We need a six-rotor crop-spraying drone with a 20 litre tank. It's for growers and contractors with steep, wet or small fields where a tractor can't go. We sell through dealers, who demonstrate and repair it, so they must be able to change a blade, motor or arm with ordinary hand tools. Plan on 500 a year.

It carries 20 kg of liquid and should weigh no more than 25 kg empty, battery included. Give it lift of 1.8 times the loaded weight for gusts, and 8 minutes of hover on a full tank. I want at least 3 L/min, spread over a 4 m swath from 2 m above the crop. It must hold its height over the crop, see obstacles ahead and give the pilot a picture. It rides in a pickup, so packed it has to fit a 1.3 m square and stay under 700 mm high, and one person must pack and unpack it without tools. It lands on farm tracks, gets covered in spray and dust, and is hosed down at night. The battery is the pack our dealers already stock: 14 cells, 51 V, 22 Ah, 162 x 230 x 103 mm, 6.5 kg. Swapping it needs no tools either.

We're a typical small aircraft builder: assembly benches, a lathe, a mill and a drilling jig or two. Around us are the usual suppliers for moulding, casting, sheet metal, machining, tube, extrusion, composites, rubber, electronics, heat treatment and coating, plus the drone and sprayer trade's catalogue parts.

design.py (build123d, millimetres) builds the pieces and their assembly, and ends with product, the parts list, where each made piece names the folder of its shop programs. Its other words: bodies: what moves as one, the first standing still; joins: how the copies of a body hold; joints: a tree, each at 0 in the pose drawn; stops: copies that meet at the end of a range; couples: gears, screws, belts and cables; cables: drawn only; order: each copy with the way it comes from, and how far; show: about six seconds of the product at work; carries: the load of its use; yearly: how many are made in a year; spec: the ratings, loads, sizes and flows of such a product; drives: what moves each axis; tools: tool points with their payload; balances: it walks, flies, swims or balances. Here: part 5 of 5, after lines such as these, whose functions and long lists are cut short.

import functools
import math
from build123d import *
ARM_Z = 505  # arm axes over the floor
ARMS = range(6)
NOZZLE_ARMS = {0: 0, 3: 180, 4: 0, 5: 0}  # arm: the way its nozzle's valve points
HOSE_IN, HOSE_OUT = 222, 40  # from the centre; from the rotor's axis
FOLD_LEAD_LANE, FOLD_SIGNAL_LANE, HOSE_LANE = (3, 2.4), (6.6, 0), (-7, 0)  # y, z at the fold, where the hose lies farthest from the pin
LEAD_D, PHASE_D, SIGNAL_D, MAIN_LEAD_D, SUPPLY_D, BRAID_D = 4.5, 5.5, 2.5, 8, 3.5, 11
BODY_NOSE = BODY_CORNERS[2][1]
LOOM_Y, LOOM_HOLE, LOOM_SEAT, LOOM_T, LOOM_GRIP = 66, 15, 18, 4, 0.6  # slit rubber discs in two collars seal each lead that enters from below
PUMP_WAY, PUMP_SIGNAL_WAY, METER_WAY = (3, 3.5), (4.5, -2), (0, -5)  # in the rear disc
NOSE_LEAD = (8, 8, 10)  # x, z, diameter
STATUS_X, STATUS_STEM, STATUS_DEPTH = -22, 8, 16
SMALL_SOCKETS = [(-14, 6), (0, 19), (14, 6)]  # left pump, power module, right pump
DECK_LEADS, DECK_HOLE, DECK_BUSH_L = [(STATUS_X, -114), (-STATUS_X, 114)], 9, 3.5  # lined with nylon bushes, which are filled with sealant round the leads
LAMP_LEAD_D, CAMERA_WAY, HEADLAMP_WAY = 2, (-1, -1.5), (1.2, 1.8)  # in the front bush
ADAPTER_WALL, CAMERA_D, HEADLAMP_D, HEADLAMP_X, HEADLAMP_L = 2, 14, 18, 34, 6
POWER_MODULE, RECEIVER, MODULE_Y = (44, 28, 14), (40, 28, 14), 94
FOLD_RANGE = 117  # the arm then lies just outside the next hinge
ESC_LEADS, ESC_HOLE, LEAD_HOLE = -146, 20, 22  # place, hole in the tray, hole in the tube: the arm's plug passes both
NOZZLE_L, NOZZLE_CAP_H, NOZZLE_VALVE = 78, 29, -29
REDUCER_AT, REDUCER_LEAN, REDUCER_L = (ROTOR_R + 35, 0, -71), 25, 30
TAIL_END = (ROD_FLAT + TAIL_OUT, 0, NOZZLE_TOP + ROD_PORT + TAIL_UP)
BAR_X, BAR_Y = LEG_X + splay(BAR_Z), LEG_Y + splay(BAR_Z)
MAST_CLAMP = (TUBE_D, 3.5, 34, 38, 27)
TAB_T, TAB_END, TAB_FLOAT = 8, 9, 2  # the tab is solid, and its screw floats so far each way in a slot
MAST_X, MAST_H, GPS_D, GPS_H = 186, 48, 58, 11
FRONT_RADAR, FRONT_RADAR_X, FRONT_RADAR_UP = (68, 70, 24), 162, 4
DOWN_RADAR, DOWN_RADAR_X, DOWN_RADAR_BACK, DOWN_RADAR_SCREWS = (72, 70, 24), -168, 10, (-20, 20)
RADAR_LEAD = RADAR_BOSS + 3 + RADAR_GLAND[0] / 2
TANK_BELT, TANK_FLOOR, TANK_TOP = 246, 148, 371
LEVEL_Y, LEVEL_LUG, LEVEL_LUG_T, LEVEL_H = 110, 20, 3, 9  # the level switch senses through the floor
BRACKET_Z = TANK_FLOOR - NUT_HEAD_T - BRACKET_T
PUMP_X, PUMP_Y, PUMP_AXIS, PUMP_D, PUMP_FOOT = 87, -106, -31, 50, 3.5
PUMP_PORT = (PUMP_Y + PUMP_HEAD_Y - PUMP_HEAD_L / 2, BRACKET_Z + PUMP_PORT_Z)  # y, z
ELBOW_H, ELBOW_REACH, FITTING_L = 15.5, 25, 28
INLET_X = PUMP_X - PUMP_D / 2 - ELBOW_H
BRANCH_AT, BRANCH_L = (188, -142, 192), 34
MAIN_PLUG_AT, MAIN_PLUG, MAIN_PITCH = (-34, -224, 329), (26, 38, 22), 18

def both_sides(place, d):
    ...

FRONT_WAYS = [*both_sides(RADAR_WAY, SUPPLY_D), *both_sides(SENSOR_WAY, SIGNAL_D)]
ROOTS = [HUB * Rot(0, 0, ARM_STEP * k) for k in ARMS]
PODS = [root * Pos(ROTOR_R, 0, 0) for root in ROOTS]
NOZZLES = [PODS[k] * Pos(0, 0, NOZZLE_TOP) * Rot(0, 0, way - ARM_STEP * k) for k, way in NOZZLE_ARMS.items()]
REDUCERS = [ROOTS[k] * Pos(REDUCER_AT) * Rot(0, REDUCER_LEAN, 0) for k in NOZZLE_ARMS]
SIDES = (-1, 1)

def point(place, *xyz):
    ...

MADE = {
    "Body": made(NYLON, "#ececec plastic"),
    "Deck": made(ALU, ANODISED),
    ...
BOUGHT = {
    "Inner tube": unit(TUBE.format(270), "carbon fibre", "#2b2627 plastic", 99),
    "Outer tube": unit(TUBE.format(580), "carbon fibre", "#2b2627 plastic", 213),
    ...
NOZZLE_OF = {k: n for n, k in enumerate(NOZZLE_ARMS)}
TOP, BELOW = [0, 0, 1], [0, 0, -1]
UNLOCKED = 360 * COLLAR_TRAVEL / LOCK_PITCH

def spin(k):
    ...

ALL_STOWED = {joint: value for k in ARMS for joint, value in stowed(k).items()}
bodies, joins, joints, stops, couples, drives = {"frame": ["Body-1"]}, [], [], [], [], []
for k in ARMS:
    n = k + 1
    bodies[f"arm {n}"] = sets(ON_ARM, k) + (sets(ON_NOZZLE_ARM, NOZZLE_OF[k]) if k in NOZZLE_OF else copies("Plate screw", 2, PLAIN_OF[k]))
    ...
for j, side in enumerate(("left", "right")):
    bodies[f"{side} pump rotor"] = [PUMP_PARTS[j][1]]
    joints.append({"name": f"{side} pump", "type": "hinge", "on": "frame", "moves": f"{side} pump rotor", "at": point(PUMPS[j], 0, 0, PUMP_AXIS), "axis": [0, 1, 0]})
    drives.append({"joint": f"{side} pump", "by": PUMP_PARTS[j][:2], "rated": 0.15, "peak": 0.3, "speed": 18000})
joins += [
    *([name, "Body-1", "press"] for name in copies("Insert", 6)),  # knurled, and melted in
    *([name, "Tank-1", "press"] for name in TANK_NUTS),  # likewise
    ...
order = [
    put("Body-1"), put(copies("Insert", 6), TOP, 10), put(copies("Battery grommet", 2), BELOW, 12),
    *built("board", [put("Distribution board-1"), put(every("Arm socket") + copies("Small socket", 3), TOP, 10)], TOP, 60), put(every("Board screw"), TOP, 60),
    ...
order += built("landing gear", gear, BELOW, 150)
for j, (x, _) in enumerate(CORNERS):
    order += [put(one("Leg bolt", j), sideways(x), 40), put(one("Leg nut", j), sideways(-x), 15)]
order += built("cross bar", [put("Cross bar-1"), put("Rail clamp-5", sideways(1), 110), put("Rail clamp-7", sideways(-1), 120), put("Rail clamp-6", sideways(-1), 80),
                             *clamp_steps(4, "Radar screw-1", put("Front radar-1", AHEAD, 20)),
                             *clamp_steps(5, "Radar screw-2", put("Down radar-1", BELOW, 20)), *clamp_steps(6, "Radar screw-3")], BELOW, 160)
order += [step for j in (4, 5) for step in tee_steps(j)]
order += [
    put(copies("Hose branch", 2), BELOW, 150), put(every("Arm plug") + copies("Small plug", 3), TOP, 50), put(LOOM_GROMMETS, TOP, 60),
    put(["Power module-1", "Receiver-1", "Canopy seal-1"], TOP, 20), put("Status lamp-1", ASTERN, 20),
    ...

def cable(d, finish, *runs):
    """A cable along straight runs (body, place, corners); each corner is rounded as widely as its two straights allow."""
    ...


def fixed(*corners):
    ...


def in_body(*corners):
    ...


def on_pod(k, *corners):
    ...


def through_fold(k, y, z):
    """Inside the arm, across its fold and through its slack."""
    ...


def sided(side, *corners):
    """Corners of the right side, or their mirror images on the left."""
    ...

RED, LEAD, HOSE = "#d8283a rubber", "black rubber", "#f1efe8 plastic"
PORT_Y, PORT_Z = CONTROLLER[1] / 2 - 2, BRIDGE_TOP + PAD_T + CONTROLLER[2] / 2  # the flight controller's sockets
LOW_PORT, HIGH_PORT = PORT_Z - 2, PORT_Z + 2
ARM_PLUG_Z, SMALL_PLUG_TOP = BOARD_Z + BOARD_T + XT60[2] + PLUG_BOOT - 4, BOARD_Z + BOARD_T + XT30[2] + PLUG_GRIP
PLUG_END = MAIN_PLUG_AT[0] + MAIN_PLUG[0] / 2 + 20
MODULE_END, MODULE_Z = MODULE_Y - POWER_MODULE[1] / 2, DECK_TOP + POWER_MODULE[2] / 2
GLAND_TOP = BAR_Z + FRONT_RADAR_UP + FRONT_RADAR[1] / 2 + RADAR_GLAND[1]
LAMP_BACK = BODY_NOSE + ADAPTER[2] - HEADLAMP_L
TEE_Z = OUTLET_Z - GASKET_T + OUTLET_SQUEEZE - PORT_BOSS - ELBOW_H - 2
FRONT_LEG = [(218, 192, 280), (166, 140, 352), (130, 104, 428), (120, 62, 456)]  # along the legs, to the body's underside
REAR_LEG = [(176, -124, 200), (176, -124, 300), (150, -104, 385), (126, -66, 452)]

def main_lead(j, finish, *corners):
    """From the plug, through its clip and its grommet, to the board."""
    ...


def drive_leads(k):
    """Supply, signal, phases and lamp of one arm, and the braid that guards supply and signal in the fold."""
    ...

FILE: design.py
def nozzle_hoses(k):
    """From the branch, inside the arm, to the drop rod."""
    side, (x, y, z) = 1 if k in (0, 5) else -1, BRANCH_AT
    if k % 3:
        rise = sided(side, (x, y - 7, z + BRANCH_L / 2), (x, y - 7, 230), (196, -138, 300), (150, -126, 385), (100, -120, 425))
    else:
        rise = sided(side, (x, y + 7, z + BRANCH_L / 2), (x, y + 7, 262), (186, -112, 320), (150, -30, 410))
    reducer, arm = REDUCERS[NOZZLE_OF[k]], f"arm {k + 1}"
    feed = cable(8, HOSE, fixed(*rise), ("frame", ROOTS[k], [(HOSE_IN - 36, 0, -51), (HOSE_IN + 7.5, 0, -7.5)]), *through_fold(k, *HOSE_LANE),
                 on_pod(k, (ESC_LEADS - 10, -3, -10), (-90, 0, -9), (-40, 0, 7), (HOSE_OUT, 0, 7), (HOSE_OUT, 0, -27)), (arm, reducer, [(0, 0, REDUCER_L / 2 + 11), (0, 0, REDUCER_L / 2 - 4)]))
    drop = cable(6, HOSE, (arm, reducer, [(0, 0, 4 - REDUCER_L / 2)]), on_pod(k, (*TAIL_END[:2], TAIL_END[2] + 7), TAIL_END))
    return [feed, drop]


def through_floor(end, x, y):
    """Up through the front (end 1) or the rear grommet."""
    return [(x, end * LOOM_Y + y, z) for z in (-52, -29, -12)]


def pump_lines(j, side):
    """Supply lead, signal lead, suction hose and pressure hose of one pump."""
    (x, y), (port_y, port_z) = SMALL_SOCKETS[2 * j], PUMP_PORT
    (supply, _), (signal, _) = (both_sides(place, 0)[j] for place in (PUMP_WAY, PUMP_SIGNAL_WAY))
    axis = BRACKET_Z + PUMP_AXIS
    inlet = port_y + ELBOW_REACH + (40 if side > 0 else 0)  # the flow meter lies on the right
    rise = [(PUMP_X + 8, PUMP_Y + 34, axis), (PUMP_X + 8, -45, axis), (150, -70, 150), *REAR_LEG]
    return [
        cable(SUPPLY_D, LEAD, fixed(*sided(side, *rise)), in_body(*through_floor(-1, *supply), (supply[0], supply[1] - LOOM_Y, 16), (x, y, 16), (x, y, SMALL_PLUG_TOP))),
        sensor_lead(SIGNAL_D, -1, signal, *sided(side, *((a, b, c + 5) for a, b, c in rise[:2]), *((a, b - 5, c) for a, b, c in rise[2:]))),
        cable(10, HOSE, fixed(*sided(side, (16, 0, TEE_Z), (INLET_X + 9, 0, TEE_Z), (INLET_X + 3, -46, TEE_Z + 10), (INLET_X, -84, port_z), (INLET_X, inlet - 4, port_z)))),
        cable(8, HOSE, fixed(*sided(side, (PUMP_X + PUMP_D / 2 + FITTING_L - 4, port_y, port_z), (175, port_y, port_z), (*BRANCH_AT[:2], 140), (*BRANCH_AT[:2], BRANCH_AT[2] - BRANCH_L / 2 + 4))))]


def sensor_lead(d, end, hole, *corners, to=(PORT_Y, HIGH_PORT)):
    """From a sensor or a pump's driver, up through a grommet, to the flight controller or to the y and z of another socket."""
    rise = through_floor(end, *hole)
    (x, y, _), (socket, z) = rise[-1], to
    return cable(d, LEAD, fixed(*corners), in_body(*rise, (x, y, z), (x, end * socket, z)))


def radar_lead(j, *corners):
    return sensor_lead(SUPPLY_D, 1, FRONT_WAYS[j][0], *corners, to=(MODULE_END, MODULE_Z))


def nose_lead(d, x, z, corners, *beyond):
    """From the nose, through the front wall and the deck."""
    hole_x, hole_y = DECK_LEADS[1]
    return cable(d, LEAD, in_body(*corners, (NOSE_LEAD[0] + x, 140, NOSE_LEAD[1] + z), (hole_x + x, hole_y + z, 9), (hole_x + x, hole_y + z, MODULE_Z + 3), *beyond))


def headlamp_lead(side):
    aside, ahead = side * HEADLAMP_WAY[0], HEADLAMP_WAY[1]
    x, y = DECK_LEADS[1][0] + aside, MODULE_Y - 4 * side
    return nose_lead(LAMP_LEAD_D, aside, ahead, [(side * HEADLAMP_X, LAMP_BACK, 5), (side * HEADLAMP_X, BODY_NOSE + 6.5, 5), (side * (HEADLAMP_X - 12), BODY_NOSE + 6.5, 9.8),
                                                 *((NOSE_LEAD[0] + aside, BODY_NOSE + y, 9.8) for y in (6.5, 0))],
                     (x + 12 + side, 108, MODULE_Z + 4), (x + 12 + side, y, MODULE_Z + 4), (POWER_MODULE[0] / 2, y, MODULE_Z + 4))

# Supply rails
#   51 V: the pack, 130 A in hover and 330 A for seconds, through the anti-spark plug (the isolator; 180 A, 400 A peak) and two 6 AWG leads to the distribution board (330 A), where their joints are varnished over
#   51 V, six XT60: a 12 AWG pair in each arm to its 120 A speed controller, 22 A in hover and limited to 55 A
#   Phases: three 10 AWG leads and a plug from each speed controller to its motor, 33 A in hover and limited to 59 A, which caps thrust at 143 N; the motor has no brake or encoder
#   51 V, three fused XT30: the drivers of the two pumps, 1.2 A each, and the power module
#   12 V: power module, 3 A; a lead to each headlamp, to each radar and to the receiver, which feeds the camera; each speed controller feeds its arm's lamp board, 0.06 A
#   5 V: power module, 3 A, for the flight controller, and from there satellite receiver, flow meter, level switch and status lamp
# No rail passes 59 V DC, so nothing is earthed. Small leads with several cores are drawn as one cable
# Signals
#   PWM: a lead of its own from the flight controller to each speed controller and to each pump's driver; without pulses they stand still. The radio disarms them all
#   Pumps: each driver sends speed and current back along that lead. The meter regulates the right pump and the left follows its speed; unlike currents report a dry or blocked side
#   CAN: each radar's lead has four cores, 12 V and CAN, and ends at the power module's hub; the module's lead to the flight controller carries 5 V and CAN
#   Video: the camera's lead, 12 V and video, ends at the receiver, which sends it to the pilot and has a serial lead to the flight controller
cables = [
    main_lead(1, RED, *((x, MAIN_PLUG_AT[1] - MAIN_PITCH / 2, MAIN_PLUG_AT[2]) for x in (PLUG_END, 68)), (66, -200, 400), (44, -186, 446)),
    main_lead(0, LEAD, *((x, MAIN_PLUG_AT[1] + MAIN_PITCH / 2, MAIN_PLUG_AT[2]) for x in (PLUG_END, 50)), (30, -205, 388), (-25, -192, 440)),
    *(lead for k in ARMS for lead in drive_leads(k)),
    *(hose for k in NOZZLE_ARMS for hose in nozzle_hoses(k)),
    *(line for j, side in enumerate(SIDES) for line in pump_lines(j, side)),
    cable(SUPPLY_D, LEAD, in_body((*SMALL_SOCKETS[1], SMALL_PLUG_TOP), (*SMALL_SOCKETS[1], 14), (9.5, 48, 14), (9.5, 66, MODULE_Z), (9.5, MODULE_END, MODULE_Z))),
    cable(3, LEAD, in_body((-9.5, MODULE_END, LOW_PORT), (-9.5, PORT_Y, LOW_PORT))),
    cable(SIGNAL_D, LEAD, in_body((9.5, -MODULE_END, LOW_PORT), (9.5, -PORT_Y, LOW_PORT))),
    cable(SIGNAL_D, LEAD, in_body(*((x, y, MODULE_Z) for x, y in ((-POWER_MODULE[0] / 2, MODULE_Y), (-36, MODULE_Y), (-48, 0), (-36, -MODULE_Y), (-RECEIVER[0] / 2, -MODULE_Y))))),
    cable(LAMP_LEAD_D, LEAD, in_body((STATUS_X, 10 - BODY_NOSE, 2.8), (*DECK_LEADS[0], 3), (*DECK_LEADS[0], HIGH_PORT + 4), (-9.5, -MODULE_END, HIGH_PORT + 4), (-9.5, -50, HIGH_PORT), (-9.5, -PORT_Y, HIGH_PORT))),
    nose_lead(SIGNAL_D, *CAMERA_WAY, [(4.5, BODY_NOSE + 6, 4.5), (NOSE_LEAD[0] + CAMERA_WAY[0], BODY_NOSE + 1, NOSE_LEAD[1] + CAMERA_WAY[1])],
              *((x, y, MODULE_Z - 1.5) for x, y in ((40, 102), (48, 0), (36, -MODULE_Y), (RECEIVER[0] / 2, -MODULE_Y)))),
    *(headlamp_lead(side) for side in SIDES),
    sensor_lead(SIGNAL_D, 1, FRONT_WAYS[3][0], (MAST_X - 14, MAST_CLAMP[2], ARM_Z + TAB_T / 2 + MAST_H), (MAST_X - 24, MAST_CLAMP[2] + 4, 470), (110, 52, 452)),
    radar_lead(1, *((FRONT_RADAR_X, BAR_Y + TAB_T / 2 + RADAR_LEAD, z) for z in (GLAND_TOP, GLAND_TOP + 16)), (228, 232, 250), *FRONT_LEG),
    radar_lead(0, (DOWN_RADAR_X, BAR_Y - 45, 120), (DOWN_RADAR_X, BAR_Y - 68, 120), (-232, 180, 170), (-236, 186, 235), *sided(-1, *FRONT_LEG)),
    sensor_lead(SIGNAL_D, 1, FRONT_WAYS[2][0], (0, LEVEL_Y, TANK_FLOOR - LEVEL_H), (0, LEVEL_Y, 122), (-125, 125, 135), *sided(-1, (196, 140, 225), (196, 140, 280), (146, 116, 372), (118, 56, 450))),
    sensor_lead(SIGNAL_D, -1, METER_WAY, (INLET_X + 9, -121, 73), (100, -121, 73), (140, -85, 85), (165, -85, 150), *((x + 4, y - 2, z) for x, y, z in REAR_LEG[:-1]), (132, -76, 445)),
]

# The liquid's way between the hoses, through each pump and through the right arm's drop rod and nozzle; the other nozzles are alike
flows = [
    *({"of": "water", "bar": 4.5, "bore": 5, "in": [side * INLET_X, PUMP_PORT[0] + ELBOW_REACH - 2, PUMP_PORT[1]], "out": [side * (PUMP_X + PUMP_D / 2 + FITTING_L - 2), *PUMP_PORT]}
      for side in SIDES),
    {"of": "water", "bar": 4.5, "bore": 2.5, "in": point(PODS[0] * Pos(TAIL_END), 0, 0, -1), "out": point(NOZZLES[0], 0, 0, -NOZZLE_L - NOZZLE_CAP_H)},
]

LOCKS, FOLD_JOINTS = [f"lock {k + 1}.turn" for k in ARMS], [f"fold {k + 1}" for k in ARMS]
FLIGHT = {f"rotor {k + 1}": spin(k) * 1440 for k in ARMS}  # neighbours turn against each other
PARKED = {joint: FLIGHT.get(joint, 0) + value for joint, value in ALL_STOWED.items()}
show = [
    {"move": {**FLIGHT, "left pump": 2160, "right pump": 2160}, "seconds": 3, "steady": True},
    {"move": {joint: PARKED[joint] for joint in FLIGHT}, "seconds": 0.6},
    {"move": {**PARKED, **dict.fromkeys(LOCKS, UNLOCKED)}, "seconds": 1},
    {"move": dict.fromkeys(FOLD_JOINTS, FOLD_RANGE), "seconds": 1.8},
]

product = {
    "name": "Six-rotor 20 litre spraying drone",
    "yearly": 500,
    "pieces": {**{name: {"folder": name.lower().replace(" ", "_"), **entry} for name, entry in MADE.items()}, **BOUGHT},
    "bodies": bodies,
    "joins": joins,
    "joints": joints,
    "stops": stops,
    "couples": couples,
    "drives": drives,
    "tools": [{"on": "Tank-1", "at": [0, 0, TANK_BELT], "payload_kg": 20}],
    "carries": [{"on": ["Tank-1"], "newtons": 200}],
    "balances": True,
    "cables": cables,
    "order": order,
    "show": show,
    "spec": {"grams": 25000, "volts": 51, "watts": 5900, "flows": flows, "loads": [{"on": "Motor base-1", "newtons": 143, "way": TOP}]},  # one rotor's thrust at 1.8 times the loaded weight
}
